We keep losing jobs with campus and utility contractors because we have nothing to end their incoming fibre cable in a rack. They want a 1U, 19-inch splice enclosure with twelve ST ports: cable in at the back, fibres spliced inside, patch cords at the front. Plan on 4,000 a year at a works cost under 70 euros, connectors included. We're a sheet-metal and small-parts shop with no welder, and final assembly is two people at a bench with hand tools and a small press.

It hangs from the front rails only, to IEC 60297: 482.6 mm wide and 43.6 high at most, holes 465.1 by 31.75, and 450 clear between the rails. Where a cabinet door is close, the front has to go back at least 40 mm. Even then nothing may reach more than 380 mm behind the rails. One fitter holds it while driving the screws, so keep it under 3 kg without the lid. People lean on it too: 30 N anywhere inside mustn't leave it bent. It lives in dry rooms, and the sheet metal must earth through the rack without an extra wire. The lid is a separate job, in 1 mm sheet; leave it a seat and fixings.

Cables are 5 to 9 mm over the jacket. Some arrive with the gland on and the near end already opened out for splicing, so they can't be threaded through a hole. Fitters use M20 or M25 glands and want two openings of each size, with the unused ones closed. A 150 N tug on the cable must never reach the glass. Stored fibre can't bend tighter than 30 mm radius. The splices have to lift out to a splicing machine, and there should be room to grow to 24. Ports follow IEC 61754-2, with at least 18 mm clear between neighbouring plugs for fingers, and stay covered when not in use.

The designer's answer:

**What hangs on two ears**

The enclosure is passive, so the loads are mechanical: its own weight, a leaning hand and a tugged cable. I size the ears with the front set fully back and the hand first at the middle of the rear wall, then in a corner.

I allow 50 mm of setback. The weight, 26 N, then acts about 182 mm behind the rails and the 30 N hand 312 mm behind them. That is (26 × 182 + 30 × 312) / 2 = 7.0 N m per ear, or 222 N on each rack screw at 31.75 mm spacing. With a 12.6 mm lever to the middle of the bracket's leg, and half the ear's height resisting, a 2 mm ear sees 222 × 12.6 / (21.8 × 2² / 6) = about 190 MPa. DC01 typically yields at about 210, though its standard sets no minimum.

A hand in a rear corner loads one ear harder. If that ear takes the whole hand, (26 × 182 / 2 + 30 × 312) / 31.75 = 369 N on its screw gives 320 MPa, and DC01 would bend. The brackets are therefore cold-rolled HC420LA, which yields at about 420; it costs more and springs back further in the die. Even in that steel a 1.5 mm ear would bend, at about 570 MPa, while brackets of 2.5 mm would take 450.2 of the 450 mm between the rails. So they are 2 mm.

**A fixed tray, not a drawer**

A drawer would give access without unbolting. It needs an outer shell, though, and a 1 mm floor for that shell alone weighs 438 × 260 × 1 mm × 7.85 g/cm³ = 0.9 kg. That takes the 2.65 kg enclosure to over 3.5 kg. I choose a fixed tray, drawn forward on the cable's service loop after four rack screws are undone.

The tray is 438 wide. Brackets, earth washers and screw heads add 5.6 mm a side, which makes 449.2 between the rails. It is 1.5 mm DC01 steel; 2 mm sheet would add about 0.6 kg and break the mass limit.

**Stiff corners without welding**

Floor, rear wall, sides and inward lips are one punched and folded blank. Each side also folds round at the front into a 24 mm tab, which takes the front plate's screws. At the back, a 7 mm tab stands 0.3 mm behind the end of the rear wall, so a pulled wall comes to rest on it. Drawn collars give the M4 threads 3 mm of depth in 1.5 mm sheet.

The front plate is a 1.2 mm channel. Its lower flange lies under the floor's front edge, and its upper flange leaves 1.3 mm above the side lips for the lid. Two M3 threads in the rear wall hold the lid.

Powder coat suits a dry room. Threads and washer seats stay bare, as do the ears' backs round their slots, so toothed washers bond plate and brackets to the tray and the ears bond it to the rack.

**Twelve ports and room for fingers**

Two rows of six, one above the other, would leave 18 mm between plugs only with the panel nuts touching the plate's flanges, where no spanner fits. One row at 32.5 mm pitch leaves 22 mm between 10.5 mm bayonet nuts. D-shaped holes stop the adapters turning.

At 48,000 a year the adapter body decides much of the cost. Turning it from bar would leave the four bayonet pins to be made separately. A zinc die casting brings them with it, and only sockets, bores and thread are cut. A brass retainer, pressed in from behind, keeps a bought zirconia sleeve floating inside. Soft TPE caps cover the ports.

**Laying a cable in and holding it**

A plain round hole would need a free cable end. The four openings are keyholes, open to the top of the rear wall: the cable drops through the mouth, then its gland slides into the round part. The mouths are 17 and 21 mm wide, so an M20 or M25 gland can't lift out. The axis is 20.8 mm above the tray's underside, so that an M25 locknut 37.4 mm across fits under the lid. One M20 gland is supplied; three snap-in plugs close the rest. Each plug fills its mouth to 0.2 mm below the top of the wall. Its round flange alone would leave the mouth open by 6.3 mm (M20) or 4.8 mm (M25) at the middle and about 9.6 mm at the sides.

A gland grips only the jacket, and the strength member could slide inside it. So a slotted steel post stands on each side, between the two entries. A screw from below fixes the post, and its end serves as the anvil for a slotted M8 clamp screw. At 2 N m the clamp presses with 2 / (0.2 × 0.008) = 1,250 N. Two faces at a friction of 0.2 hold 500 N, against the 150 N tug.

**Thirty millimetres everywhere**

Splices fixed to the floor couldn't reach a splicing machine. They sit instead in a cassette, 155 × 92 × 8 mm, on a central M5 stud. Two open drums of 30 mm radius set its length: 140 over the drums, a 6 mm lane at each end and two 1.5 mm walls. Between them, two combs hold six crimp protectors each.

Bought 2 m pigtails run once round the tray through four latching guides and a clip on the rear wall, then enter the cassette through a rubber grip. That loop is the slack for lifting the cassette out. Buying the pigtails complete avoids polishing ferrules here.

The stud stands 36.5 mm above the floor. Three cassettes, a cover and the hand nut take 3 × 8 + 2 + 5.5 = 31.5 mm.

**Making 4,000**

- Tray and front plate are turret-punched, with a D-shaped punch for the ports, and folded.
- The bracket is the same piece on both sides, so 8,000 a year share one die.
- Posts are turned from free-cutting steel and zinc plated; retainers are turned from brass.
- Cassette and cover are moulded in ABS, the combs in acetal for their spring, plugs, clip and hand nut in PA6, guides in PVC and caps in TPE. The cassette's walls carry draft, and windows under its tabs and catches let the tool's steel form them.
- Screws, stud, gland, sleeves, nuts, washers, protectors and pigtails are bought.

**Order on the bench**

1. Press the stud into the coated tray.
2. Stick in the guides, aim the posts and screw them down from below, then fit clamp screws and clip.
3. Fit the gland and plugs.
4. Put sleeves and retainers into the adapters and nut these into the front plate.
5. Screw plate and brackets to the tray.
6. Plug in and flag the pigtails, and lay the loop.
7. Set in the cassette, combs and grip, then cover, labels, hand nut and caps. The splice protectors go into the combs on site, as the fibres are spliced.

**Check against the brief**

- Rack fit: holes met, 465.1 × 31.75. Width and height are 482.6 × 43.6 mm, exactly at the limit, and 449.2 between the rails leaves only 0.4 mm a side. These three are to be measured over the powder coat, which the model doesn't allow for yet: the blanks must be cut to leave 0.1 mm for it on each coated face, and the tray's folding tolerance must be set to stay within that 0.4 mm. The floor must stay bare under the foot screws' heads, which already reach the lower limit.
- Setback: met, 50 mm in steps of 25.
- Reach behind the rails: met by the enclosure, 337 mm at full setback with the supplied gland's cap open. The cable's own bend comes on top and misses the limit: at the usual ten diameters, a 9 mm cable reaches 337 + 90 + 4.5 = about 432 mm. Entries 52 mm further forward would cure that but crowd the fibre guides, so I first ask the buyer whether the cable itself may pass 380. If not, the entries must move and the guides make way.
- Mass: met, about 2.65 kg without lid.
- 30 N hand: met by calculation, and still to be tested. The ears see 190 MPa with the hand in the middle and 320 MPa with it at a rear corner, under HC420LA's yield of about 420. If only 100 mm of floor shares the load, it sees 30 × 438 / 4 / (100 × 1.5² / 6) = 88 MPa, against about 210 for DC01.
- 150 N tug: the clamp holds it by calculation. The floor round the post, estimated at up to 165 MPa, and the rear wall at a corner gland are to be tested.
- Bend radius: not surely met. The drums have 30 mm at the foot, with no margin, but their 1° draft takes off 0.1 mm at the top, and moulding tolerance can take more. They must grow to 30.5 mm, at the expense of the 6 mm lanes, and the combs must move outward by 0.5 mm with them, or the fibre would bend tighter than 30 mm on its way to the innermost splices.
- 24 splices: met, with height for 36. Only the lowest cassette is keyed; those above rely on the hand nut's clamping.
- Lifting out to the splicer: to be tested. The longest pigtail run is estimated at 1.95 m of the 2 m, so a repeated splice must use up stored fibre.
- Finger room: met, 22 mm. Caps cover all twelve ports.
- IEC 61754-2: not shown yet. The cast adapter's pins, keyways and sockets have to be checked against the standard's limits, and samples tried with bought plugs.
- Entries: two of each size, open at the top for cables with prepared ends, and a gland for 5 to 9 mm, met. Closing the unused ones: met by the plugs, to a gap of 0.2 mm round the mouth. Above the gland the mouth stays open by 4.3 mm at its middle, which the lid's rear edge has to cover.
- Earthing: to be tested for resistance.
- Lid seat and fixings: the two M3 threads are there, but the seat is too tight. With 0.1 mm of coat on both faces of the flange and on the lips, the 1.3 mm gap shrinks to 1.0, while a painted lid takes 1.2. The tray's walls and the entries' axes must come down by 0.3 mm.
- Cost: not costed, so the 70 euros stay open until all parts and the bench time are priced at 4,000 a year. Cast adapters, one bracket for both sides, bought pigtails and a weld-free tray serve it.

The model that follows still has its entries at the full depth of the tray. I hold back its release until either the buyer has let the cable pass 380 mm or the entries have moved, and until the other changes, sums and the check of the adapter named above are done.

design.py (build123d, millimetres) builds the pieces and their assembly, and ends with product, the parts list, where each made piece names the folder of its shop programs. Its other words: bodies: what moves as one, the first standing still; joins: how the copies of a body hold; joints: a tree, each at 0 in the pose drawn; after: joints that move first; holds_by: the pair that keeps a setting, or hand, or load; loose: taken away before the rest moves; stops: copies that meet at the end of a range; cables: drawn only; order: each copy with the way it comes from, and how far; show: about six seconds of the product at work; stands: false if it is held, hung or bolted down; mounted: what a wall, door or bench holds; comes_out: pulls right out; yearly: how many are made in a year; spec: the ratings, loads, sizes and flows of such a product; lead: screwed in along its way; tools: tool points with their payload; tolerances: datums, sizes and fits that matter, by piece. Part 1 of 2:

FILE: design.py
"""19-inch 1U fibre splice enclosure with twelve ST ports, open, with its pigtails laid in."""
from math import atan, degrees, radians, sin, tan

from build123d import *


# Rack brackets: the ears follow IEC 60297, 19 inch, 1U
RACK_W, RACK_H, RACK_HOLES_X, RACK_HOLES_Z = 482.6, 43.6, 465.1, 31.75
MID_Z = RACK_H / 2
EAR_SLOT, EAR_R, EAR_Y = (10.5, 7), 1, -4
BRACKET_T, BRACKET_L = 2, 155  # the ears carry the tray and a hand at work in it
SETBACK_FIRST, SETBACK_PITCH, SETBACK_HOLES = 21, 25, 6
CLEAR_M4 = 4.5
EARTH_WASHER = (8, 4.3, 0.5)  # DIN 6798 A: under each M4 screw, it bonds plate and brackets to the tray's bare threads

# Tray: its origin is the middle of the front edge, underneath
T, BEND_R = 1.5, 1.2  # floor and rear wall bear the cable's pull of 150 N
BEND = T + BEND_R
TRAY_W, TRAY_D, TRAY_H, LIP_W = 438, 260, 39.6, 9  # a 1 mm dust lid slides on the lips and under the front plate's flange
TRAY_Z = 1.5  # the plate's lower flange and the heads under the floor stay inside the rack unit
FLOOR_Z, AXIS_Z = TRAY_Z + T, MID_Z - TRAY_Z
CORNER_GAP, RELIEF, TAB_W = 0.3, 3, 24
FLOOR_EDGE, LIP_Y, REAR_TAB_W = 0.6, 6.4, 7
FRONT_SCREW_X, FRONT_SCREW_PITCH, FRONT_SCREW_L, SIDE_SCREW_L = 201.5, 26, 6, 8  # the side screws' tips stand inside the tray
SIDE_SCREW_Y = [EAR_Y + SETBACK_FIRST + k * SETBACK_PITCH for k in (0, 3)]
LID_SCREW_X, LID_SCREW_Z = 82, 34
COLLAR_H = {3: 1.3, 4: 1.5}  # drawn and tapped collars by thread
ENTRY_Z = 20.8  # an M25 locknut, 37.4 across, fits between floor and lid
ENTRIES = {20: dict(x=154, hole=20.5, mouth=17, flange=25), 25: dict(x=194.5, hole=25.5, mouth=21, flange=28)}  # EN 62444, M20 and M25
STUD_Y, STUD_D, STUD_L = 180, 5, 38
STUD_HEAD_D, STUD_HEAD_H, STUD_TIGHT = 7.8, 1.1, 0.1
KEY_X, KEY_D, KEY_H = 35, 4, 0.9  # half-sheared pegs keep the cassette from turning

# Front plate
PLATE_T, FLANGE_W, PLATE_W = 1.2, 13, TRAY_W - 1
PLATE_HOLE_D = 5  # wide, to take up the tray's bends
STRIP_SLOT_X, STRIP_SLOT = 211.5, (21, 1.5)
STRIP_WINDOW = (22, 3)  # in the tray's tab behind each slot
PORTS, PORT_PITCH = 12, 32.5
PORT_X = [(n - (PORTS - 1) / 2) * PORT_PITCH for n in range(PORTS)]
PORT_D, PORT_FLAT = 9.8, 4.3  # D-hole for an ST adapter

# ST adapter, IEC 61754-2: z runs inward from the face that bears on the plate
COLLAR_D, COLLAR_T = 11.5, 1.5
THREAD_D, THREAD_P, THREAD_Z, THREAD_L, THREAD_FLAT = 3 / 8 * IN, IN / 32, 1.5, 6.5, 4.15  # 3/8-32 UNEF
OPTICAL_Z, HALF_L, BARREL_D, SOCKET_D, SOCKET_L = 2.5, 12, 6.9, 5.35, 4.8
PIN_D, PIN_SPAN, PIN_Z, KEYWAY_W, KEYWAY_L = 1.5, 8.5, 9.4, 1.6, 4.4  # the pins pass the panel nut's core of 8.66
FERRULE_D, SLEEVE_D, SLEEVE_L, CHAMBER_D = 2.5, 3.2, 11.4, 3.4
FUNNEL_D, THROAT_D, THROAT_L = 4.8, 2.8, 1.3  # a cone leads the ferrule from anywhere in the socket into the sleeve
SEAT_D, SEAT_Z, SEAT_L, RETAINER_TIGHT = 5, 3.3, 2.8, 0.02  # the press fit lies in the thick wall under the thread
RETAINER_D, RETAINER_LEAD = 5.25, 0.2
RETAINER_L = OPTICAL_Z + HALF_L - SOCKET_L - SEAT_Z
WASHER_T, NUT_T, NUT_AF = 0.6, 3.2, 12.7
BAYONET_TURN, BAYONET_RISE = 60, 0.7
BAYONET_LEAD = BAYONET_RISE * 360 / BAYONET_TURN
BOOT_Z, BOOT_L, STEM_L = 22, 22.5, 6
BOOT_END_Y = OPTICAL_Z - PLATE_T + BOOT_Z + BOOT_L
CAP_D, CAP_TIP_D, CAP_L, CAP_SQUEEZE = 10.2, 9.4, 18, 0.3

# Anchor posts: tapped right through, so that the foot screw's end is the anvil under the clamp screw
POST_X, POST_Y, POST_D, POST_H, POST_EDGE, POST_SLOT_W, POST_SLOT_L = 173, 159, 12, 28, 0.3, 3.2, 14
POST_THREAD, POST_P, POST_MOUTH, FOOT_MOUTH, CLEAR_M8 = 8, 1.25, 0.8, 0.2, 8.4
CLAMP_L, FOOT_L, FOOT_HEAD_D, FOOT_HEAD_H, TIP = 8, 16, 13, 1.5, 0.7
ANVIL_Z = TRAY_Z + FOOT_L

# Fibre guides (x runs outward from the foot of the lip) and the clip on the rear wall
GUIDE_L, GUIDE_T, PAD, PAD_T = 27, 1.4, (26, 26), 1
GUIDE_LINE = [(7.2, 13.3), (4.4, 13.3), (0.2, 0.7), (29.6, 0.7), (28.8, 11.8), (17, 13.8), (5.9, 10.7)]
GUIDE_RADII = [1.2, 1.2, 2.5, 4, 20]
SIDE_GUIDE_X, REAR_GUIDE_X, REAR_GUIDE_Y, REAR_GUIDE_ANGLE = 149, 108, 226, 37
CLIP_Z, CLIP_W, CLIP_T, HOOK_W = 16, 14, 1.2, 4.5
RAMP_L, RAMP_EDGE = 2, 0.2
HOOK_LINE = [(6, 0.6), (5.8, 7), (-3.5, 6.6), (-6, 1.4), (-9, 4)]

# Cable gland M20 x 1.5, open: its cap has this far to go to close on the thinnest cable
GLAND_P, GLAND_HEX_H, GLAND_NOSE, GLAND_TRAVEL = 1.5, 4, 14, 3
GLAND_CAP_Z = GLAND_HEX_H + GLAND_TRAVEL

# Blanking plugs
LEG_W, LEG_T, LEG_L, LEG_ROOT = 5, 1, 9.5, 4.5
BLANK_T, SPIGOT_PLAY, LEG_PLAY, ROOT_R = 1.5, 0.2, 0.35, 0.4

# Splice cassette, DIN 47662 type
CASSETTE_L, CASSETTE_W, CASSETTE_H, CASSETTE_END_W, SHOULDER_X = 155, 92, 8, 83, 50
WALL, BASE_T, COVER_T, DRAFT = 1.5, 1.2, 2, 1
SMALL_D = 2.2
BORE_D, PEG_PLAY = 5.5, 0.3
HOLE_X, NOTCH_X, TIE_X, NOTCH_W, NOTCH_H = (35, 45), 22, (61, 67), 4, 2
COVER_HOLE_Y, COVER_END_HOLES, END_HOLE_Y = 40.5, [(71, -5.5), (73.5, 0), (71, 5.5)], 5.5
COVER_RECESS, DIMPLE_D, DIMPLES = (1.2, 24), 4, [(-KEY_X, 0), (KEY_X, 0), (0, -15)]
END_BLOCK_W, END_BLOCK_L = 34, 3
TIE_SLOT_L = 6.5  # the cable's tube is tied to the wall at the front left or rear right, and so runs against the pigtails
DRUM_X, DRUM_R, DRUM_ARC = 40, 30, 240  # a turn drawn snug lies on the two drums and the holders' fences
TAB_X, FIBRE_TAB_W, SIDE_TAB_L, END_TAB_L = 29, 8, 5.5, 4
CATCH_Y, CATCH_W, CATCH_T, CATCH_BARB, CATCH_PLAY = 20, 5, 1.1, 0.45, 0.15

# Splice holders: the origin lies under the innermost protector, which fibre still reaches at R30
HOLDER_Y, HOLDER_L, HOLDER_T, HOLDER_PEG, HOLDER_PEG_D = 25, 22, 1.5, (6, -8), 3
SOLE_Y, SOLE_W, BAR_W, LEDGE_T, LEDGE_H = -13, 10, 3, 1.2, 5
SPLICES, SPLICE_PITCH, PROTECTOR = PORTS // 2, 2.2, (30, 1.2, 3.2)
FIN_T, FIN_H, FIN_BOW, FIN_LEAD = 0.9, 4.5, 0.35, (0.25, 0.7)
FIN_GRIP = 0.1  # the leaves are drawn relaxed, this far into each side of a protector
FENCE_H, FENCE_BOW = CASSETTE_H - BASE_T - 0.2, 1.2

# Pigtail inlet, labels and hand nut
INLET_W, GRIP_HEAD = 9, 4
GRIP_L, GRIP_TAIL, GRIP_FLOOR, GRIP_SQUEEZE, RIB_T = 10, 2, 1.5, 1.1, 2
INLET_Y = CASSETTE_END_W / 2 - WALL - INLET_W / 2
LABEL_T, STICKER_R = 0.2, 1
DATA_LABEL, DATA_AT, WARNING_LABEL, WARNING_AT = (35, 80), (-58.5, 1), (52, 22), (44, -27)
HAND_NUT_D, HAND_NUT_H, HUB_D, HUB_H, CROWN_D, FLUTES, STUD_P = 16, 5.5, 10.5, 2, 9, 12, 0.8
NECK_D, NECK_L, NECK_BORE = 7.6, 2 * STUD_D - HAND_NUT_H, 8.2  # a neck through the cover gives two diameters of thread
COVER_Z = FLOOR_Z + CASSETTE_H

# Pigtails
FIBRE_D, FLAG_Y, FLAG_L, FLAG_W, FLAG_TILT = 0.9, 62, 12, 10, 25
OUTER_LANE, INNER_LANE, LOWER_Z, UPPER_Z, FAN_Z = 16.5, 6.5, 4, 8, 9  # across the guides, and above the floor
MERGE = (-100, 115, 164)  # where the right-hand six run together (x, y, heading)
CLIP_LANE_Y, CLIP_LANE_Z = TRAY_D - T - 2.4, 10.5
COATED_D, LOOP_X, LOOP_R = 0.25, 32.5, 41  # the last 0.7 m is stripped of its buffer and stored in the cassette
# Colour; where it turns toward the left guide (x, y, heading); its way back across the front:
# the shoulder (x, y, slope) and the straight (half length, y)
PIGTAILS = [
    ("#d8283c", (-172, 118, 82), (167, 70, 82), (100, 8)),
    ("#3aa83a", (-157, 118, 101), (163, 68, 78), (92, 9)),
    ("#3c8cd0", (-132, 112, 119), (158, 66, 75), (85, 10)),
    ("#e0c838", (-110, 112, 132), (155, 64, 72), (80, 11)),
    ("#eeeee4", (-86, 108, 143), (150, 62, 68), (70, 12)),
    ("#4a5054", (-61, 106, 152), (137, 58, 56), (35, 15)),
    ("#9c5238", (-32, 113, 171), (126, 69, 47), (10, 29)),
    ("#4a4496", (-8, 117, 178), (123, 76, 45), (10, 33)),
    ("#2c9c84", (18, 119, 180), (117, 89, 41), (10, 53)),
    ("#181818", (50, 107, 178), (112, 96, 36), (10, 66)),
    ("#e8502c", (60, 124, 180), (105, 110, 29), (10, 86)),
    ("#dc4484", (75, 126, 180), (108, 124, 26), (10, 106))]

UP = (Align.CENTER, Align.CENTER, Align.MIN)
DOWN = (Align.CENTER, Align.CENTER, Align.MAX)
CUT = Mode.SUBTRACT
SIDES = (-1, 1)


def strip(line, thickness, radius):
    """The section of a bent strip, from its middle line."""
    with BuildSketch() as section:
        with BuildLine():
            FilletPolyline(line, radius=radius)
        trace(line_width=thickness)
    return section.sketch


def turned(*profile):
    """A round body from its (radius, z) profile."""
    with BuildPart() as body:
        with BuildSketch(Plane.XZ):
            Polygon(*profile, align=None)
        revolve(axis=Axis.Z)
    return body.part


def make_tray():
    x, y, m = TRAY_W / 2, TRAY_D, T / 2
    with BuildPart() as tray:
        with BuildSketch(Plane.XZ.offset(-RELIEF)):  # a side and its lip
            add(strip([(x - RELIEF, m), (x - m, m), (x - m, TRAY_H - m), (x - LIP_W, TRAY_H - m)], T, BEND_R + m))
        extrude(amount=-(y - T - CORNER_GAP - RELIEF))
        with Locations((x, 0, TRAY_H)):  # bend reliefs
            Box(2 * LIP_W, 2 * LIP_Y, 2 * RELIEF, mode=CUT)
        with Locations((x, y, 0)):
            Box(2 * RELIEF, 2 * RELIEF, 2 * RELIEF, mode=CUT)
        with BuildSketch(Plane.YZ):  # half the floor and the rear wall
            add(strip([(FLOOR_EDGE, m), (y - m, m), (y - m, TRAY_H)], T, BEND_R + m))
        extrude(amount=x - RELIEF)
        with BuildSketch(Plane.XY.offset(RELIEF)):  # front tab
            add(strip([(x - m, RELIEF), (x - m, m), (x - TAB_W, m)], T, BEND_R + m))
        extrude(amount=2 * (AXIS_Z - RELIEF))
        with BuildSketch(Plane.XZ), Locations((STRIP_SLOT_X, AXIS_Z)):
            SlotOverall(*STRIP_WINDOW, rotation=90)
        extrude(amount=-T, mode=CUT)
        with BuildSketch(Plane.XY.offset(RELIEF)):  # a tab backs the rear wall's end against the cable's pull
            add(strip([(x - m, y - RELIEF), (x - m, y + CORNER_GAP + m), (x - REAR_TAB_W, y + CORNER_GAP + m)], T, BEND_R + m))
        extrude(amount=TRAY_H - 2 * RELIEF)
        with BuildSketch(Plane.XZ.offset(-y)):  # cable entries, open to the top
            for entry in ENTRIES.values():
                with Locations((entry["x"], ENTRY_Z)):
                    Circle(entry["hole"] / 2)
                    Rectangle(entry["mouth"], TRAY_H, align=(Align.CENTER, Align.MIN))
        extrude(amount=T, mode=CUT)
        tapped = [(4, Plane((FRONT_SCREW_X, 0, AXIS_Z + s * FRONT_SCREW_PITCH / 2), z_dir=(0, 1, 0))) for s in SIDES]
        tapped += [(4, Plane((x, at, AXIS_Z), z_dir=(-1, 0, 0))) for at in SIDE_SCREW_Y]
        tapped += [(3, Plane((LID_SCREW_X, y, LID_SCREW_Z), z_dir=(0, -1, 0)))]
        for thread, face in tapped:
            with Locations(face):
                Cylinder((thread + T) / 2, T + COLLAR_H[thread], align=UP)
                Cylinder(thread / 2, T + COLLAR_H[thread], align=UP, mode=CUT)
        with Locations((KEY_X, STUD_Y)):
            Cylinder(KEY_D / 2, T + KEY_H, align=UP)
            Cylinder(KEY_D / 2, KEY_H, align=UP, mode=CUT)
        with Locations((POST_X, POST_Y)):
            Hole(CLEAR_M8 / 2)
        mirror(about=Plane.YZ)
        with Locations((0, STUD_Y)):
            Hole(STUD_D / 2)
    return tray.part


def make_front_plate():
    """A channel: its lower flange carries the floor's front edge and closes the seam."""
    m, reach = PLATE_T / 2, FLANGE_W - PLATE_T
    with BuildPart() as plate:
        with BuildSketch(Plane.YZ):
            add(strip([(reach, m - MID_Z), (-m, m - MID_Z), (-m, MID_Z - m), (reach, MID_Z - m)], PLATE_T, BEND_R + m))
        extrude(amount=PLATE_W / 2, both=True)
        with BuildSketch(Plane.XZ):
            with GridLocations(PORT_PITCH, 0, PORTS, 1):
                Circle(PORT_D / 2)
            with Locations((0, -PORT_FLAT)):
                Rectangle(TRAY_W, PORT_D, align=(Align.CENTER, Align.MAX), mode=CUT)
            with GridLocations(2 * FRONT_SCREW_X, FRONT_SCREW_PITCH, 2, 2):
                Circle(PLATE_HOLE_D / 2)
            with GridLocations(2 * STRIP_SLOT_X, 0, 2, 1):
                SlotOverall(*STRIP_SLOT, rotation=90)
        extrude(amount=PLATE_T, mode=CUT)
    return plate.part


def make_rack_bracket():
    """The same on both sides; the origin lies on the ear's face, where the leg meets the tray."""
    m, ear = BRACKET_T / 2, (RACK_W - TRAY_W) / 2
    with BuildPart() as bracket:
        with BuildSketch():
            add(strip([(ear, m), (m, m), (m, BRACKET_L)], BRACKET_T, BRACKET_T + m))
        extrude(amount=RACK_H / 2, both=True)
        fillet(bracket.edges().filter_by(Axis.Y).group_by(Axis.X)[-1], EAR_R)
        fillet(bracket.edges().filter_by(Axis.X).group_by(Axis.Y)[-1], EAR_R)
        with BuildSketch(Plane.XZ):
            with Locations([((RACK_HOLES_X - TRAY_W) / 2, s * RACK_HOLES_Z / 2) for s in SIDES]):
                SlotOverall(*EAR_SLOT)
        extrude(amount=-BRACKET_T, mode=CUT)
        with BuildSketch(Plane.YZ):
            with Locations([(SETBACK_FIRST + k * SETBACK_PITCH, 0) for k in range(SETBACK_HOLES)]):
                Circle(CLEAR_M4 / 2)
        extrude(amount=BRACKET_T, mode=CUT)
    return bracket.part


def make_anchor_post():
    """The cable's strength member is laid in the slot and clamped between two screws."""
    r, bore = POST_D / 2, POST_THREAD / 2
    with BuildPart() as post:
        add(turned((bore + FOOT_MOUTH, 0), (r, 0), (r, POST_H), (bore + POST_MOUTH, POST_H), (bore, POST_H - POST_MOUTH), (bore, FOOT_MOUTH)))
        chamfer([e for e in post.edges().filter_by(GeomType.CIRCLE) if abs(e.radius - r) < 0.01], POST_EDGE)
        with Locations((0, 0, POST_H)):
            Box(POST_SLOT_W, POST_D, POST_SLOT_L, align=DOWN, mode=CUT)
    return post.part


def make_adapter():
    front, rear = OPTICAL_Z - HALF_L, OPTICAL_Z + HALF_L
    with BuildPart() as adapter:
        with Locations([(0, 0, OPTICAL_Z + s * PIN_Z) for s in SIDES]):  # bayonet pins, their ends rounded to one circle
            Cylinder(PIN_D / 2, PIN_SPAN + 1, rotation=(0, 90, 0))
        with Locations((0, 0, OPTICAL_Z)):
            Cylinder(PIN_SPAN / 2, 2 * HALF_L, rotation=(0, 0, 90), mode=Mode.INTERSECT)
            Cylinder(BARREL_D / 2, 2 * HALF_L)
        add(turned((0, 0), (THREAD_D / 2, 0), (THREAD_D / 2, THREAD_L - 0.6), (THREAD_D / 2 - 0.6, THREAD_L), (0, THREAD_L)))
        with Locations((0, -THREAD_FLAT, 0)):
            Box(THREAD_D, THREAD_D, THREAD_L, align=(Align.CENTER, Align.MAX, Align.MIN), mode=CUT)
        Cylinder(COLLAR_D / 2, COLLAR_T, align=DOWN)
        with Locations((0, 0, front), (0, 0, rear)):
            Box(KEYWAY_W, BARREL_D, 2 * KEYWAY_L, align=(Align.CENTER, Align.MIN, Align.CENTER), mode=CUT)
        with Locations((0, 0, rear)):  # rear socket, retainer's seat and sleeve's chamber
            Hole(SOCKET_D / 2, rear - SEAT_Z - SEAT_L)
            CounterBoreHole(CHAMBER_D / 2, SEAT_D / 2, rear - SEAT_Z, 2 * HALF_L - SOCKET_L - THROAT_L)
        with Locations(Plane((0, 0, front + SOCKET_L), z_dir=(0, 0, -1))):  # front socket and its funnel
            Cylinder(SOCKET_D / 2, SOCKET_L, align=UP, mode=CUT)
            CounterSinkHole(THROAT_D / 2, FUNNEL_D / 2, THROAT_L, 90)
    return adapter.part


def make_sleeve_retainer():
    """Its head is loose in the thin barrel and forms the rear socket's funnel."""
    with BuildPart() as retainer:
        Cylinder((SEAT_D + RETAINER_TIGHT) / 2, RETAINER_L, align=UP)
        chamfer(retainer.edges().sort_by(Axis.Z)[0], RETAINER_LEAD)
        with Locations((0, 0, RETAINER_L)):
            Cylinder(RETAINER_D / 2, RETAINER_L - SEAT_L - RETAINER_LEAD, align=DOWN)
            CounterSinkHole(THROAT_D / 2, FUNNEL_D / 2, counter_sink_angle=90)
        Cylinder(CHAMBER_D / 2, RETAINER_L - THROAT_L, align=UP, mode=CUT)
    return retainer.part


def make_dust_cap():
    """It stretches over the bayonet pins and closes on the barrel's end."""
    mouth, neck, dome = (PIN_SPAN - CAP_SQUEEZE) / 2, (BARREL_D - CAP_SQUEEZE) / 2, CAP_L - CAP_TIP_D / 2
    pins = PIN_Z - OPTICAL_Z - COLLAR_T + PIN_D / 2
    with BuildPart() as cap:
        with BuildSketch(Plane.XZ):
            with BuildLine():
                Polyline((CAP_TIP_D / 2, dome), (CAP_D / 2, 0), (mouth + 0.1, 0), (mouth, pins), (neck, pins + 1), (neck - 0.1, dome))
                RadiusArc((neck - 0.1, dome), (0, dome + neck - 0.1), -(neck - 0.1))
                Line((0, dome + neck - 0.1), (0, CAP_L))
                RadiusArc((0, CAP_L), (CAP_TIP_D / 2, dome), CAP_TIP_D / 2)
            make_face()
        revolve(axis=Axis.Z)
    return cap.part


def make_fibre_guide():
    """The arm is pressed down to let fibres in; fibres that push it up shut it against the lip."""
    with BuildPart() as guide:
        for s in (-1, 0, 1):  # draft from the middle to both ends
            with BuildSketch(Plane.XZ.offset(s * GUIDE_L / 2)):
                add(strip(GUIDE_LINE, GUIDE_T - abs(s) * 0.3, GUIDE_RADII))
        loft(ruled=True)
    return guide.part


def make_fibre_clip():
    """A ramp lifts a fibre from the wall on to the base; the hook's knee comes nearer to the base than a fibre is thick."""
    with BuildPart() as clip:
        with BuildSketch(), Locations((0, -RAMP_L / 2)):
            RectangleRounded(CLIP_W, CLIP_W + RAMP_L, 1)
        extrude(amount=CLIP_T)
        split(bisect_by=Plane((0, -CLIP_W / 2, CLIP_T), z_dir=(0, RAMP_EDGE - CLIP_T, RAMP_L)), keep=Keep.BOTTOM)
        with BuildSketch(Plane.YZ):
            add(strip(HOOK_LINE, CLIP_T, 1.4))
        extrude(amount=HOOK_W / 2, both=True)
    return clip.part


def keyhole(size, inset):
    """A cable entry with its mouth, as far as a blanking plug's flange covers it."""
    with BuildSketch() as outline:
        Circle(ENTRIES[size]["hole"] / 2 - inset)
        Rectangle(ENTRIES[size]["mouth"] - 2 * inset, TRAY_H, align=(Align.CENTER, Align.MIN))
        Circle(ENTRIES[size]["flange"] / 2 - inset, mode=Mode.INTERSECT)
    return outline.sketch

def make_blanking_plug(size):
    """Two hairpin legs close as they pass the hole and catch behind the wall; the spigot fills the mouth and keeps them level."""
    r = ENTRIES[size]["hole"] / 2
    with BuildPart() as plug:
        with BuildSketch(Plane.XZ) as legs:
            add(strip([(r - LEG_ROOT - 0.1, -0.5), (r - LEG_ROOT + 0.1, LEG_L), (r - 1.6, LEG_L), (r + 0.3, T - 0.2)], LEG_T, 1.2))
            with Locations((r, 0)):
                Rectangle(LEG_ROOT, 2 * (T + LEG_PLAY), mode=CUT)
            with Locations((r - LEG_ROOT, 0)):
                Rectangle(4 * LEG_T, LEG_T, align=(Align.CENTER, Align.MAX))
            fillet(legs.vertices().filter_by_position(Axis.Y, -0.01, 0.01).sort_by(Axis.X)[1:3], ROOT_R)
            mirror(about=Plane.YZ)
        extrude(amount=LEG_W / 2, both=True)
        with BuildSketch():  # spigot, open under the legs
            add(keyhole(size, SPIGOT_PLAY))
            Rectangle(ENTRIES[size]["mouth"] - 2 * SPIGOT_PLAY, TRAY_H - ENTRY_Z - SPIGOT_PLAY, align=(Align.CENTER, Align.MIN))  # past the flange, up to the wall's top
            add(keyhole(size, SPIGOT_PLAY + BLANK_T), mode=CUT)
            with Locations([(s * r, LEG_W / 2 + 1) for s in SIDES]):
                Rectangle(2 * LEG_ROOT + 2, 2 * r, align=(Align.CENTER, Align.MAX), mode=CUT)
        extrude(amount=T)
        Cylinder(ENTRIES[size]["flange"] / 2, BLANK_T, align=DOWN)
        fillet(plug.edges().sort_by(Axis.Z)[0], 0.8)
    return plug.part


def cassette_outline(inset=0):
    x, y, end = CASSETTE_L / 2, CASSETTE_W / 2 - inset, CASSETTE_END_W / 2 - inset
    shoulder = SHOULDER_X - inset * tan(radians(22.5))
    quarter = [(x, end), (shoulder + y - end, end), (shoulder, y)]
    half = quarter + [(-u, v) for u, v in reversed(quarter)]
    return half + [(-u, -v) for u, v in half]


# Tabs hold the fibre down, catches hold the splice holders; each points along its own +x
FIBRE_TABS = [(Location((u * TAB_X, v * (CASSETTE_W - WALL) / 2), -90 * v), SIDE_TAB_L) for u in SIDES for v in SIDES]
FIBRE_TABS += [(Location((s * (CASSETTE_L - WALL) / 2, 0), 90 + 90 * s), END_TAB_L) for s in SIDES]
CATCHES = [Location((u * (HOLDER_L / 2 + CATCH_PLAY), v * CATCH_Y), 90 + 90 * u) for u in SIDES for v in SIDES]
CATCH_Z = BASE_T + LEDGE_H + CATCH_PLAY
HOLDER_PLACES = [Rot(0, 0, 90 - 90 * s) * Pos(0, HOLDER_Y) for s in SIDES]
HOLDER_PEGS = [(s * HOLDER_PEG[0], HOLDER_PEG[1]) for s in SIDES]
NOTCHES = [(u * NOTCH_X, v * CASSETTE_W / 2) for u in SIDES for v in SIDES]
TIES = [(s * x, s * CASSETTE_END_W / 2) for x in TIE_X for s in SIDES]


def cassette_windows():
    """The openings under tabs and catches, the notches in the lower edge, and the floor's slots for cable ties."""
    with BuildPart() as windows:
        with BuildSketch():
            for place, length in FIBRE_TABS:
                with Locations(place * Pos(WALL, 0)):
                    Rectangle(length - 0.5, FIBRE_TAB_W + 1.5, align=(Align.MIN, Align.CENTER))
        extrude(amount=CASSETTE_H - WALL, taper=DRAFT)
        with BuildSketch():
            with Locations(CATCHES), Locations((-0.1, 0)):
                Rectangle(2, CATCH_W + 1.5, align=(Align.MIN, Align.CENTER))
        extrude(amount=CATCH_Z, taper=DRAFT)
        with Locations(NOTCHES):
            Box(NOTCH_W, 3 * WALL, NOTCH_H, align=UP)
        with Locations(TIES):
            Box(NOTCH_W, 2 * TIE_SLOT_L, NOTCH_H, align=UP)
    return windows.part


def make_cassette():
    x, y, rise = CASSETTE_L / 2, CASSETTE_W / 2, CASSETTE_H - BASE_T
    with BuildPart() as cassette:
        with BuildSketch():
            Polygon(*cassette_outline(), align=None)
        extrude(amount=BASE_T)
        with BuildSketch(Plane.XY.offset(BASE_T)):
            with BuildLine(mode=Mode.PRIVATE):
                drum = CenterArc((DRUM_X, 0), DRUM_R - WALL / 2, -DRUM_ARC / 2, DRUM_ARC)
            SlotArc(drum, WALL)
            with Locations((x, 0)):  # end block
                Rectangle(END_BLOCK_L, END_BLOCK_W, align=(Align.MAX, Align.CENTER))
            with Locations((x - WALL, 0)):
                Rectangle(END_BLOCK_L, END_BLOCK_W - 2 * WALL, align=(Align.MAX, Align.CENTER), mode=CUT)
            mirror(about=Plane.YZ)
            add(Face(Wire.make_polygon(cassette_outline())) - Face(Wire.make_polygon(cassette_outline(WALL))))
            with Locations((SHOULDER_X, -y)):  # the front right corner is open, for fibre that passes on to a stacked cassette
                Rectangle(x, y - CASSETTE_END_W / 2 + 2 * WALL, align=Align.MIN, mode=CUT)
            with Locations((-x, INLET_Y - INLET_W / 2)):  # rib beside the pigtail inlet
                Rectangle(GRIP_L, RIB_T, align=(Align.MIN, Align.MAX))
            Circle(NECK_BORE / 2 + WALL)
            Circle(NECK_BORE / 2, mode=CUT)
            with GridLocations(2 * KEY_X, 0, 2, 1):
                Circle(KEY_D / 2 + PEG_PLAY + WALL)
        extrude(amount=rise, taper=DRAFT)
        for place in CATCHES:
            with BuildSketch(Plane(place * Plane.XZ.location)):
                Polygon((-0.1 - CATCH_T, BASE_T), (CATCH_BARB + 0.1, BASE_T), (CATCH_BARB, CATCH_Z + 0.2), (-0.3, CASSETTE_H - 0.2), (-CATCH_T, CASSETTE_H - 0.2), align=None)
            extrude(amount=CATCH_W / 2, both=True)
        floor = cassette.faces().filter_by(Plane.XY).filter_by_position(Axis.Z, BASE_T - 0.01, BASE_T + 0.01).sort_by(SortBy.AREA)[-1]
        fillet([e for island in floor.inner_wires() for e in island.edges()], ROOT_R)
        with BuildSketch(Plane.XY.offset(BASE_T)):
            for place, length in FIBRE_TABS:
                with Locations(place * Pos(length / 2, 0)):
                    RectangleRounded(length, FIBRE_TAB_W, 0.5)
        extrude(amount=rise, taper=DRAFT)
        add(cassette_windows(), mode=CUT)
        with Locations((0, 0, CASSETTE_H)), Locations(NOTCHES + TIES):
            Box(NOTCH_W, 3 * WALL, NOTCH_H, align=DOWN, mode=CUT)
        with BuildSketch():
            Circle(BORE_D / 2)
            with GridLocations(2 * KEY_X, 0, 2, 1):
                Circle(KEY_D / 2 + PEG_PLAY)
            with Locations(HOLDER_PLACES), Locations(HOLDER_PEGS):
                Circle((HOLDER_PEG_D + PEG_PLAY) / 2)
        extrude(amount=CASSETTE_H, taper=-DRAFT / 2, mode=CUT)
        for pin in cassette_side_holes().values():
            add(pin, mode=CUT)
    return cassette.part


def cassette_side_holes():
    """The small holes through the four walls, by the way that each wall faces."""
    holes = {}
    for way, reach, along in (("X", CASSETTE_L / 2, (END_HOLE_Y,)), ("Y", CASSETTE_W / 2, HOLE_X)):
        for s, sign in zip(SIDES, "-+"):
            normal = Vector(**{way: s})
            with BuildPart() as pins:
                with BuildSketch(Plane(normal * reach + (0, 0, CASSETTE_H / 2), x_dir=(0, 0, 1), z_dir=normal)):
                    with Locations([(0, u * at) for u in SIDES for at in along]):
                        Circle(SMALL_D / 2)
                extrude(amount=WALL + 0.5, both=True)
            holes[sign + way] = pins.part
    return holes


def make_cassette_cover():
    with BuildPart() as cover:
        with BuildSketch():
            Polygon(*cassette_outline(), align=None)
            with GridLocations(CASSETTE_L, 0, 2, 1):
                Rectangle(2 * COVER_RECESS[0], COVER_RECESS[1], mode=CUT)
        extrude(amount=COVER_T)
        chamfer(cover.edges().group_by(Axis.Z)[-1], 0.4)
        with Locations((0, 0, COVER_T)), Locations(DIMPLES):
            Hole(DIMPLE_D / 2, 0.3)
        with GridLocations(2 * KEY_X, 0, 2, 1):  # hollow pegs
            Cylinder(KEY_D / 2, 2.5, align=DOWN)
            Cylinder(KEY_D / 2 - 1, 2.5, align=DOWN, mode=CUT)
        Hole(NECK_BORE / 2)
        with Locations([(u * x, v * COVER_HOLE_Y) for x in HOLE_X for u in SIDES for v in SIDES] + [(s * x, y) for x, y in COVER_END_HOLES for s in SIDES]):
            Hole(SMALL_D / 2)
    return cover.part


def fin(bow, height):
    """A leaf along x that bows toward +y, with a lead-in on both sides."""
    foot, top = FIN_T / 2, FIN_T / 2 - height * tan(radians(DRAFT / 2))
    side = [(foot, 0), (top, height - FIN_LEAD[1]), (top - FIN_LEAD[0], height)]
    with BuildPart() as leaf:
        for x, y in ((-HOLDER_L / 2, 0), (0, bow), (HOLDER_L / 2, 0)):
            with BuildSketch(Plane.YZ.offset(x)), Locations((y, 0)):
                Polygon(*side, *[(-u, v) for u, v in reversed(side)], align=None)
        loft()
    return leaf.part


def make_splice_holder():
    """A comb of bowed leaves on two bars. Each presses a protector lightly against the ends of the next; both ends of the protector stand free for tweezers."""
    *leaves, fence = [(0, (k - 1) * SPLICE_PITCH + (PROTECTOR[1] + FIN_T) / 2 - FIN_GRIP) for k in range(SPLICES + 1)]
    with BuildPart() as holder:
        with BuildSketch(), Locations((0, SOLE_Y)):
            Rectangle(HOLDER_L, SOLE_W, align=(Align.CENTER, Align.MIN))
            with GridLocations(HOLDER_L - BAR_W, 0, 2, 1):
                Rectangle(BAR_W, fence[1] + FIN_T / 3 - SOLE_Y, align=(Align.CENTER, Align.MIN))
        extrude(amount=HOLDER_T)
        with BuildSketch(Plane.XY.offset(HOLDER_T)), Locations((0, SOLE_Y + SOLE_W / 2)), GridLocations(HOLDER_L - LEDGE_T, 0, 2, 1):  # ledges for the catches
            Rectangle(LEDGE_T, SOLE_W)
        extrude(amount=LEDGE_H - HOLDER_T, taper=DRAFT / 2)
        with Locations(leaves):
            add(fin(FIN_BOW, FIN_H))
        with Locations(fence):
            add(fin(FENCE_BOW, FENCE_H))
        with Locations(HOLDER_PEGS):
            Cylinder(HOLDER_PEG_D / 2, BASE_T - 0.2, align=DOWN)
    return holder.part


def make_strain_relief():
    """Its waist is squeezed in the inlet and closes the slot on twelve fibres."""
    with BuildPart() as relief:
        with BuildSketch():
            Rectangle(GRIP_L + 0.3, INLET_W + GRIP_SQUEEZE, align=(Align.MIN, Align.CENTER))
            RectangleRounded(GRIP_HEAD, INLET_W + 2 * WALL, 0.6, align=(Align.MAX, Align.CENTER))
            with Locations((GRIP_L + 0.3, INLET_W / 2)):  # tail behind the rib
                Rectangle(GRIP_TAIL, INLET_W + RIB_T, align=(Align.MIN, Align.MAX))
        extrude(amount=CASSETTE_H - BASE_T - 0.3)
        with Locations((0, 0, GRIP_FLOOR)):
            Box(3 * GRIP_L, 3 * FIBRE_D, CASSETTE_H, align=UP, mode=CUT)
    return relief.part


def make_hand_nut():
    with BuildPart() as nut:
        with BuildSketch(Plane.XY.offset(HUB_H)):
            Circle(HAND_NUT_D / 2)
            with PolarLocations(HAND_NUT_D / 2 + 0.2, FLUTES, start_angle=180 / FLUTES):
                Circle(0.6, mode=CUT)
        extrude(amount=HAND_NUT_H - HUB_H - 0.5)
        Cylinder(HUB_D / 2, HUB_H, align=UP)
        with Locations((0, 0, HAND_NUT_H)):
            Cone(HAND_NUT_D / 2 - 0.5, HAND_NUT_D / 2 - 1, 0.5, align=DOWN)
        with BuildSketch(Plane.XY.offset(HAND_NUT_H)):
            Circle(HAND_NUT_D / 2 - 2.2)
            Circle(CROWN_D / 2, mode=CUT)
        extrude(amount=-1.5, mode=CUT)
        fillet([e for e in nut.edges().filter_by(GeomType.CIRCLE) if e.is_closed and 0 < e.center().Z < HAND_NUT_H - 1], 0.5)
        Cone(NECK_D / 2 - 0.1, NECK_D / 2, NECK_L, align=DOWN)
        Hole(STUD_D / 2)
    return nut.part


def make_sticker(size, thickness):
    """A label, or the foam tape under a guide."""
    with BuildPart() as sticker:
        with BuildSketch():
            RectangleRounded(*size, STICKER_R)
        extrude(amount=thickness)
    return sticker.part


# Bought parts


def make_pan_screw(length):
    """ISO 7045 M4."""
    with BuildPart() as screw:
        Cylinder(4, 3.1, align=UP)
        fillet(screw.edges().sort_by(Axis.Z)[-1], 1.7)
        Cylinder(2, length, align=DOWN)
        with Locations((0, 0, 3.1)), PolarLocations(0, 2, angular_range=180):
            Box(4.4, 1, 1.8, align=DOWN, mode=CUT)
    return screw.part


def make_stud():
    r, neck, head = STUD_D / 2, (STUD_D + STUD_TIGHT) / 2, STUD_HEAD_D / 2
    return turned((0, -STUD_HEAD_H), (head, -STUD_HEAD_H), (head, 0), (neck, 0), (neck, T - 0.5), (r, T), (r, STUD_L - 0.5), (r - 0.5, STUD_L), (0, STUD_L))


def make_clamp_screw():
    """ISO 4766, tightened to 2 N m; its slot takes a screwdriver only, which can't splay the post."""
    r = POST_THREAD / 2
    with BuildPart() as screw:
        add(turned((0, 0), (r - TIP, 0), (r, TIP), (r, CLAMP_L - TIP), (r - TIP, CLAMP_L), (0, CLAMP_L)))
        with Locations((0, 0, CLAMP_L)):
            Box(POST_THREAD, 1.2, 2, align=DOWN, mode=CUT)
    return screw.part


def make_foot_screw():
    """Tightened to 8 N m, with the post's slot aimed between the two entries; the head stays inside the rack unit."""
    r, head = POST_THREAD / 2, FOOT_HEAD_D / 2
    with BuildPart() as screw:
        add(turned((0, -FOOT_HEAD_H), (head, -FOOT_HEAD_H), (head, 0), (r, 0), (r, FOOT_L - TIP), (r - TIP, FOOT_L), (0, FOOT_L)))
        with BuildSketch(Plane.XY.offset(-FOOT_HEAD_H)):
            RegularPolygon(2, 6, major_radius=False)
        extrude(amount=3, mode=CUT)
    return screw.part


def make_hex_nut(across, height, bore):
    corner = across * 0.6
    with BuildPart() as nut:
        with BuildSketch():
            RegularPolygon(across / 2, 6, major_radius=False)
        extrude(amount=height)
        add(turned((bore / 2, 0), (corner, 0), (corner, height - across * 0.06), (across / 2, height), (bore / 2, height)), mode=Mode.INTERSECT)
    return nut.part


def make_ring(outside, inside, height):
    return turned((inside / 2, 0), (outside / 2, 0), (outside / 2, height), (inside / 2, height))


def make_split_sleeve():
    with BuildPart() as sleeve:
        add(make_ring(SLEEVE_D, FERRULE_D - 0.01, SLEEVE_L))
        Box(0.5, SLEEVE_D, SLEEVE_L, align=(Align.CENTER, Align.MIN, Align.MIN), mode=CUT)
    return sleeve.part


def make_gland_body():
    """M20 x 1.5; z runs outward from the face that bears on the wall."""
    with BuildPart() as body:
        add(make_hex_nut(24, GLAND_HEX_H, 20))
        add(turned((7, -10), (10, -10), (10, GLAND_NOSE), (7, GLAND_NOSE)))
    return body.part


def make_gland_cap():
    """Run down the body's thread, it squeezes the seal on to the cable; the clamping fingers are left out"""
    with BuildPart() as cap:
        add(turned((10, 0), (12, 0), (12, 18), (5, 18), (5, 14), (10, 14)))
        fillet(cap.edges().filter_by(GeomType.CIRCLE).group_by(Axis.Z)[-1].sort_by(SortBy.RADIUS)[-1], 4)
        add(make_hex_nut(24.2, 7, 20))
    return cap.part


def make_gland_locknut():
    with BuildPart() as nut:
        add(make_hex_nut(26, 6, 20))
        add(make_ring(29, 20, 1.2))
    return nut.part


def make_gland_seal():
    """Sealing ring with its dust skin."""
    return turned((0, -6), (7, -6), (7, GLAND_NOSE), (8.5, GLAND_NOSE), (8.5, 21), (4.5, 21), (4.5, -5), (0, -5))


def make_plug_body():
    """ST plug, IEC 61754-2: ferrule, keyed body and stem; z = 0 is the polished face."""
    r = FERRULE_D / 2
    with BuildPart() as body:
        add(turned((0, 0), (r - 0.3, 0), (r, 0.4), (r, 7.9), (2.63, 7.9), (2.63, 15), (2, 15), (2, BOOT_Z + STEM_L), (0, BOOT_Z + STEM_L)))
        with Locations((0, 0, 8.3)):
            Box(KEYWAY_W - 0.2, 3.4, 2, align=(Align.CENTER, Align.MIN, Align.MIN))
    return body.part


def make_bayonet_nut():
    """Its slots fall back from the entry, so that the plug's spring holds the pins at their ends."""
    slot = PIN_D + 0.1
    with BuildPart() as slots:
        with BuildLine():
            ramp = Helix(BAYONET_LEAD, BAYONET_RISE, 4.2, center=(0, 0, PIN_Z), lefthand=True)
        with BuildSketch(Plane.XZ), Locations((4.2, PIN_Z)):
            Rectangle(2, slot + 0.1)
        sweep(path=ramp, is_frenet=True)
        with Locations((4.2, 0, PIN_Z)):
            Cylinder(slot / 2, 2, rotation=(0, 90, 0))
        with Locations(Rot(0, 0, -BAYONET_TURN) * Pos(4.2, 0, PIN_Z + BAYONET_RISE + slot / 2 + 0.1)):
            Box(2, slot + 0.2, 8, align=DOWN)
    with BuildPart() as nut:
        add(turned((3.55, 6), (4.75, 6), (4.75, 17), (5.25, 17), (5.25, BOOT_Z), (2.05, BOOT_Z), (2.05, 16), (3.55, 16)))
        with PolarLocations(0, 2):
            add(slots.part, mode=CUT)
    return nut.part


def make_boot():
    return turned((2, 0), (3.3, 0), (3.3, 7), (1.5, 16), (1.1, BOOT_L), (0.5, BOOT_L), (0.5, STEM_L), (2, STEM_L))


def make_marker_flag():
    """Folded round the fibre, which runs along x."""
    with BuildPart() as flag:
        with BuildSketch(Plane.YZ):
            Circle(FIBRE_D / 2 + 0.15)
            Rectangle(FLAG_W, 0.3, align=(Align.MIN, Align.CENTER))
            Circle(FIBRE_D / 2, mode=CUT)
        extrude(amount=FLAG_L / 2, both=True)
    return flag.part


def make_protector():
    with BuildPart() as protector:
        Box(*PROTECTOR, align=UP)
    return protector.part


# Places

PORT_PLACES = [Plane((x, -PLATE_T, MID_Z), x_dir=(-1, 0, 0), z_dir=(0, 1, 0)).location for x in PORT_X]
GUIDE_PLACES = [Location((s * x, y, FLOOR_Z), 90 - s * angle) for s in SIDES
                for x, y, angle in ((SIDE_GUIDE_X, STUD_Y, 90), (REAR_GUIDE_X, REAR_GUIDE_Y, REAR_GUIDE_ANGLE))]
SPLICE_Y = [s * (HOLDER_Y + k * SPLICE_PITCH) for s in SIDES for k in range(SPLICES)]
FRONT_SEATS = [Pos(u * FRONT_SCREW_X, -PLATE_T, MID_Z + v * FRONT_SCREW_PITCH / 2) * Rot(90, 0, 0) for u in SIDES for v in SIDES]
SIDE_SEATS = [Pos(s * (TRAY_W / 2 + BRACKET_T), y, MID_Z) * Rot(0, 90 * s, 0) for s in SIDES for y in SIDE_SCREW_Y]
CASSETTE = Pos(0, STUD_Y, FLOOR_Z)


def entry(size, side):
    """On the outside of the rear wall, with z pointing inward."""
    return Pos(side * ENTRIES[size]["x"], TRAY_D, TRAY_Z + ENTRY_Z) * Rot(90, 0, 0)


def flag_place(n):
    lean = (PIGTAILS[n][1][2] - 90) / 5
    return Location((PORT_X[n] - (FLAG_Y - BOOT_END_Y) * sin(radians(lean)) * 0.7, FLAG_Y, MID_Z), 90 + lean)


def way_point(place, x, y, z, heading, body="frame"):
    point = place * Location((x, y, z), heading)
    return [body, list(point.position), list(point.x_axis.direction)]


def half_turn(side, centre, radius):
    """Clockwise round one end of the cassette, as (x, y, heading)."""
    return [(side * centre, side * radius, 90 - 90 * side), (side * (centre + radius), 0, -90 * side), (side * centre, -side * radius, 90 + 90 * side)]


def in_grip(n):
    """Where a pigtail's buffer ends, in the cassette's strain relief."""
    return GRIP_L + GRIP_TAIL - CASSETTE_L / 2, INLET_Y + (n % 3 - 1) * FIBRE_D, BASE_T + GRIP_FLOOR + (n // 3 + 0.5) * FIBRE_D


def pigtail(n):
    """From the plug to the left guide, once round the loop, and into the cassette."""
    colour, (turn_x, turn_y, heading), (shoulder_x, shoulder_y, slope), (straight, front_y) = PIGTAILS[n]
    lane, across, up = OUTER_LANE - n * FIBRE_D, n % 3 * FIBRE_D, n // 3 * FIBRE_D  # side by side, or bundled 3 x 4
    left, rear_left, right, rear_right = GUIDE_PLACES
    floor = Pos(0, 0, FLOOR_Z)

    def left_guide(z):
        return [(left, lane - n / 4, GUIDE_L / 2, z, 2 * n - 90), (left, lane, 0, z, -90)]

    way = [(floor, PORT_X[n], y, MID_Z - FLOOR_Z, 90) for y in (BOOT_END_Y - BOOT_L + STEM_L, BOOT_END_Y)]
    way += [(flag_place(n), s * FLAG_L / 2, 0, 0, 0) for s in SIDES]
    way += [(floor, turn_x, turn_y, FAN_Z, heading)]
    if PORT_X[n] > 0:
        way += [(floor, MERGE[0], MERGE[1] + n * FIBRE_D, UPPER_Z, MERGE[2])]
    way += left_guide(UPPER_Z)
    way += [(rear_left, lane, 0, UPPER_Z - across, -90), (floor, 0, CLIP_LANE_Y - across, CLIP_LANE_Z + up, 0),
            (rear_right, INNER_LANE + across, 0, LOWER_Z + up, -90), (right, (lane + INNER_LANE) / 2, 0, LOWER_Z + across, -90)]
    way += [(floor, shoulder_x, shoulder_y, 2, 180 + slope), (floor, straight, front_y, 1, 180),
            (floor, -straight, front_y, 1, 180), (floor, -shoulder_x, shoulder_y, 2, 180 - slope)]
    way += left_guide(LOWER_Z)
    x, y, z = in_grip(n)
    way += [(CASSETTE, at, y, z, 0, "cassette") for at in (y - SIDE_GUIDE_X - lane, x)]
    return {"d": FIBRE_D, "finish": f"{colour} plastic", "through": [way_point(*point) for point in way]}

def stored_fibre(n):
    """The pigtail's stripped end: along the walls, under the tabs, then round a drum to its splice; what is left of the 2 m is cut off."""
    (x, y, z), splice, tip = in_grip(n), SPLICE_Y[n], PROTECTOR[0] / 2
    rim, last = LOOP_R + n % SPLICES * COATED_D, max(abs(splice), DRUM_R + COATED_D)
    *spare, side = (1, -1, 1) if splice < 0 else (1, -1)
    end = DRUM_X + DRUM_R + COATED_D
    slope = 2 * degrees(atan((last - abs(splice)) / (end - last - tip)))
    loop = [(x, y, 0), (-TAB_X, rim, 0), *[point for s in spare for point in half_turn(s, LOOP_X, rim)], half_turn(side, end - rim, rim)[0]]
    leg = half_turn(side, end - last, last)[1:]
    leg += [(side * (end - last + tip) / 2, (splice - side * last) / 2, 90 + 90 * side - slope), (side * tip, splice, 90 + 90 * side)]
    way = [(u, v, z, heading) for u, v, heading in loop] + [(u, v, BASE_T + HOLDER_T + PROTECTOR[2] / 2, heading) for u, v, heading in leg]
    return {"d": COATED_D, "finish": f"{PIGTAILS[n][0]} plastic", "through": [way_point(CASSETTE, *point, "cassette") for point in way]}


if __name__ == "__main__":
    bracket, post, guide, holder = make_rack_bracket(), make_anchor_post(), make_fibre_guide(), make_splice_holder()
    adapter, retainer, sleeve, cap = make_adapter(), make_sleeve_retainer(), make_split_sleeve(), make_dust_cap()
    washer, adapter_nut = make_ring(NUT_AF, PORT_D, WASHER_T), make_hex_nut(NUT_AF, NUT_T, THREAD_D)
    plug, bayonet, boot, flag = make_plug_body(), make_bayonet_nut(), make_boot(), make_marker_flag()
    front_screw, side_screw, clamp_screw, foot_screw = make_pan_screw(FRONT_SCREW_L), make_pan_screw(SIDE_SCREW_L), make_clamp_screw(), make_foot_screw()
    large_blank, pad, protector, earth_washer = make_blanking_plug(25), make_sticker(PAD, PAD_T), make_protector(), make_ring(*EARTH_WASHER)
    gland, cover_top = entry(20, -1) * Rot(180, 0, 0), CASSETTE * Pos(0, 0, CASSETTE_H + COVER_T)
    assembly = Compound(children=[
        Pos(0, 0, TRAY_Z) * make_tray(),  # Tray-1
        Pos(0, 0, MID_Z) * make_front_plate(),  # Front plate-1
        *[Pos(s * TRAY_W / 2, EAR_Y, MID_Z) * Rot(0, 90 - 90 * s, 0) * bracket for s in SIDES],  # Rack bracket
        *[seat * earth_washer for seat in FRONT_SEATS + SIDE_SEATS],  # Earth washer
        *[seat * Pos(0, 0, EARTH_WASHER[2]) * front_screw for seat in FRONT_SEATS],  # Front screw
        *[seat * Pos(0, 0, EARTH_WASHER[2]) * side_screw for seat in SIDE_SEATS],  # Side screw
        Pos(0, STUD_Y, TRAY_Z) * make_stud(),  # Cassette stud-1
        *[Pos(s * POST_X, POST_Y, TRAY_Z) * foot_screw for s in SIDES],  # Foot screw
        *[Pos(s * POST_X, POST_Y, FLOOR_Z) * post for s in SIDES],  # Anchor post
        *[Pos(s * POST_X, POST_Y, ANVIL_Z) * clamp_screw for s in SIDES],  # Clamp screw
        *[place * Pos(PAD[0] / 2 + 1, 0, 0) * pad for place in GUIDE_PLACES],  # Guide pad
        *[place * Pos(0, 0, PAD_T) * guide for place in GUIDE_PLACES],  # Fibre guide
        Pos(0, TRAY_D - T, CLIP_Z) * Rot(90, 0, 0) * make_fibre_clip(),  # Fibre clip-1
        gland * make_gland_body(),  # Gland body-1
        gland * make_gland_seal(),  # Gland seal-1
        gland * Pos(0, 0, GLAND_CAP_Z) * make_gland_cap(),  # Gland cap-1
        entry(20, -1) * Pos(0, 0, T) * make_gland_locknut(),  # Gland locknut-1
        entry(20, 1) * make_blanking_plug(20),  # Blanking plug M20-1
        *[entry(25, s) * large_blank for s in SIDES],  # Blanking plug M25
        *[place * adapter for place in PORT_PLACES],  # Adapter
        *[place * Pos(0, 0, OPTICAL_Z - SLEEVE_L / 2) * sleeve for place in PORT_PLACES],  # Split sleeve
        *[place * Pos(0, 0, SEAT_Z) * retainer for place in PORT_PLACES],  # Sleeve retainer
        *[place * Pos(0, 0, PLATE_T) * washer for place in PORT_PLACES],  # Lock washer
        *[place * Pos(0, 0, PLATE_T + WASHER_T) * adapter_nut for place in PORT_PLACES],  # Adapter nut
        *[place * Pos(0, 0, -COLLAR_T) * Rot(180, 0, 0) * cap for place in PORT_PLACES],  # Dust cap
        *[place * Pos(0, 0, OPTICAL_Z) * plug for place in PORT_PLACES],  # Plug body
        *[place * Pos(0, 0, OPTICAL_Z) * bayonet for place in PORT_PLACES],  # Bayonet nut
        *[place * Pos(0, 0, OPTICAL_Z + BOOT_Z) * boot for place in PORT_PLACES],  # Boot
        *[flag_place(n) * Rot(FLAG_TILT, 0, 0) * flag for n in range(PORTS)],  # Marker flag
        CASSETTE * make_cassette(),  # Cassette-1
        *[CASSETTE * place * Pos(0, 0, BASE_T) * holder for place in HOLDER_PLACES],  # Splice holder
        *[CASSETTE * Pos(0, y, BASE_T + HOLDER_T) * protector for y in SPLICE_Y],  # Splice protector
        CASSETTE * Pos(-CASSETTE_L / 2, INLET_Y, BASE_T) * make_strain_relief(),  # Strain relief-1
        CASSETTE * Pos(0, 0, CASSETTE_H) * make_cassette_cover(),  # Cassette cover-1
        cover_top * Pos(DATA_AT) * make_sticker(DATA_LABEL, LABEL_T),  # Data label-1
        cover_top * Pos(WARNING_AT) * make_sticker(WARNING_LABEL, LABEL_T),  # Warning label-1
        cover_top * make_hand_nut(),  # Hand nut-1
    ])


def copies(name, count=PORTS, first=1):
    return [f"{name}-{k}" for k in range(first, first + count)]


def joined(these, those, how):
    return [[a, those[k * len(those) // len(these)], how] for k, a in enumerate(these)]


def put(names, way, travel):
    return {"put": names, "from": way, "travel": travel}


def thread(male, d, pitch, start, end):
    return {"male": male, "d": d, "pitch": pitch, "from": [0, 0, start], "to": [0, 0, end]}


def made(folder, material, finish, **more):
    return {"folder": folder, "material": material, "finish": finish, **more}


def bought(name, material, finish, grams, *threads):
    return {"bought": name, "material": material, "finish": finish, "grams": grams, **({"threads": threads} if threads else {})}


ABOVE, BELOW, FRONT, BEHIND = [0, 0, 1], [0, 0, -1], [0, -1, 0], [0, 1, 0]
GREY, BEIGE, WHITE, BLACK = "#c3cdc7 paint", "#ddd6b8 plastic", "#f2f0e8 plastic", "black plastic"
GLAND, PIGTAIL = "cable gland M20x1.5 for 5 to 9 mm cable", "ST pigtail 2 m, 0.9 mm buffered fibre"
LIFT, PLUG_OUT, GLAND_SHUT = 2 * STUD_L, 16, -360 * GLAND_TRAVEL / GLAND_P
NUT_OFF = 360 * LIFT / STUD_P
IN_SERVICE = {"cap 10": CAP_L, "cap 11": CAP_L, "cap 12": CAP_L, "bayonet 12": BAYONET_TURN, "clamp 1": 1440, "clamp 2": 1440}

product = {
    "name": "19-inch 1U fibre splice enclosure, 12 ST ports",
    "yearly": 4000,
    "pieces": {
        "Tray": made("tray", "steel DC01", GREY),
        "Front plate": made("front_plate", "steel DC01", GREY),
        "Rack bracket": made("rack_bracket", "steel HC420LA", GREY),  # a hand in a rear corner would bend DC01
        "Anchor post": made("anchor_post", "free-cutting steel 11SMnPb30", "brass", threads=[thread(False, POST_THREAD, POST_P, 0, POST_H)]),  # yellow zinc
        "Adapter": made("adapter", "zinc", "nickel", threads=[thread(True, THREAD_D, THREAD_P, THREAD_Z, THREAD_L)]),
        "Sleeve retainer": made("sleeve_retainer", "brass C360", "brass"),
        "Dust cap": made("dust_cap", "TPE", "#d01c1c plastic"),
        "Fibre guide": made("fibre_guide", "PVC", "#8ba5aa plastic"),
        "Guide pad": made("guide_pad", "foam", "#e4e0c4 plastic"),
        "Fibre clip": made("fibre_clip", "PA6", WHITE),
        "Blanking plug M20": made("blanking_plug_m20", "PA6", BLACK),
        "Blanking plug M25": made("blanking_plug_m25", "PA6", BLACK),
        "Cassette": made("cassette", "ABS", BEIGE),
        "Cassette cover": made("cassette_cover", "ABS", BEIGE),
        "Splice holder": made("splice_holder", "acetal (POM)", BEIGE, flexible=True),
        "Strain relief": made("strain_relief", "rubber EPDM", "black rubber"),
        "Hand nut": made("hand_nut", "PA6", WHITE),
        "Data label": made("data_label", "PET", "#dde2ec plastic"),
        "Warning label": made("warning_label", "PET", "#f59c14 plastic"),
        "Front screw": {"bought": f"ISO7045 M4x{FRONT_SCREW_L}"},
        "Side screw": {"bought": f"ISO7045 M4x{SIDE_SCREW_L}"},
        "Earth washer": bought("toothed lock washer DIN 6798 A M4", "spring steel", "zinc steel", 0.1),  # drawn flat
        "Cassette stud": bought(f"self-clinching stud M{STUD_D}x{STUD_L} with ribbed head, type HFH", "bolt steel 23MnB4", "zinc steel", 5.2,
                                thread(True, STUD_D, STUD_P, 2, STUD_L)),
        "Foot screw": bought(f"ultra-low head socket screw M{POST_THREAD}x{FOOT_L} with locking patch", "bolt steel 23MnB4", "zinc steel", 6.5,
                             thread(True, POST_THREAD, POST_P, 0, FOOT_L)),
        "Clamp screw": bought(f"slotted set screw ISO 4766 M{POST_THREAD}x{CLAMP_L}", "free-cutting steel 11SMnPb30", "zinc steel", 2.3,
                              thread(True, POST_THREAD, POST_P, 0, CLAMP_L)),
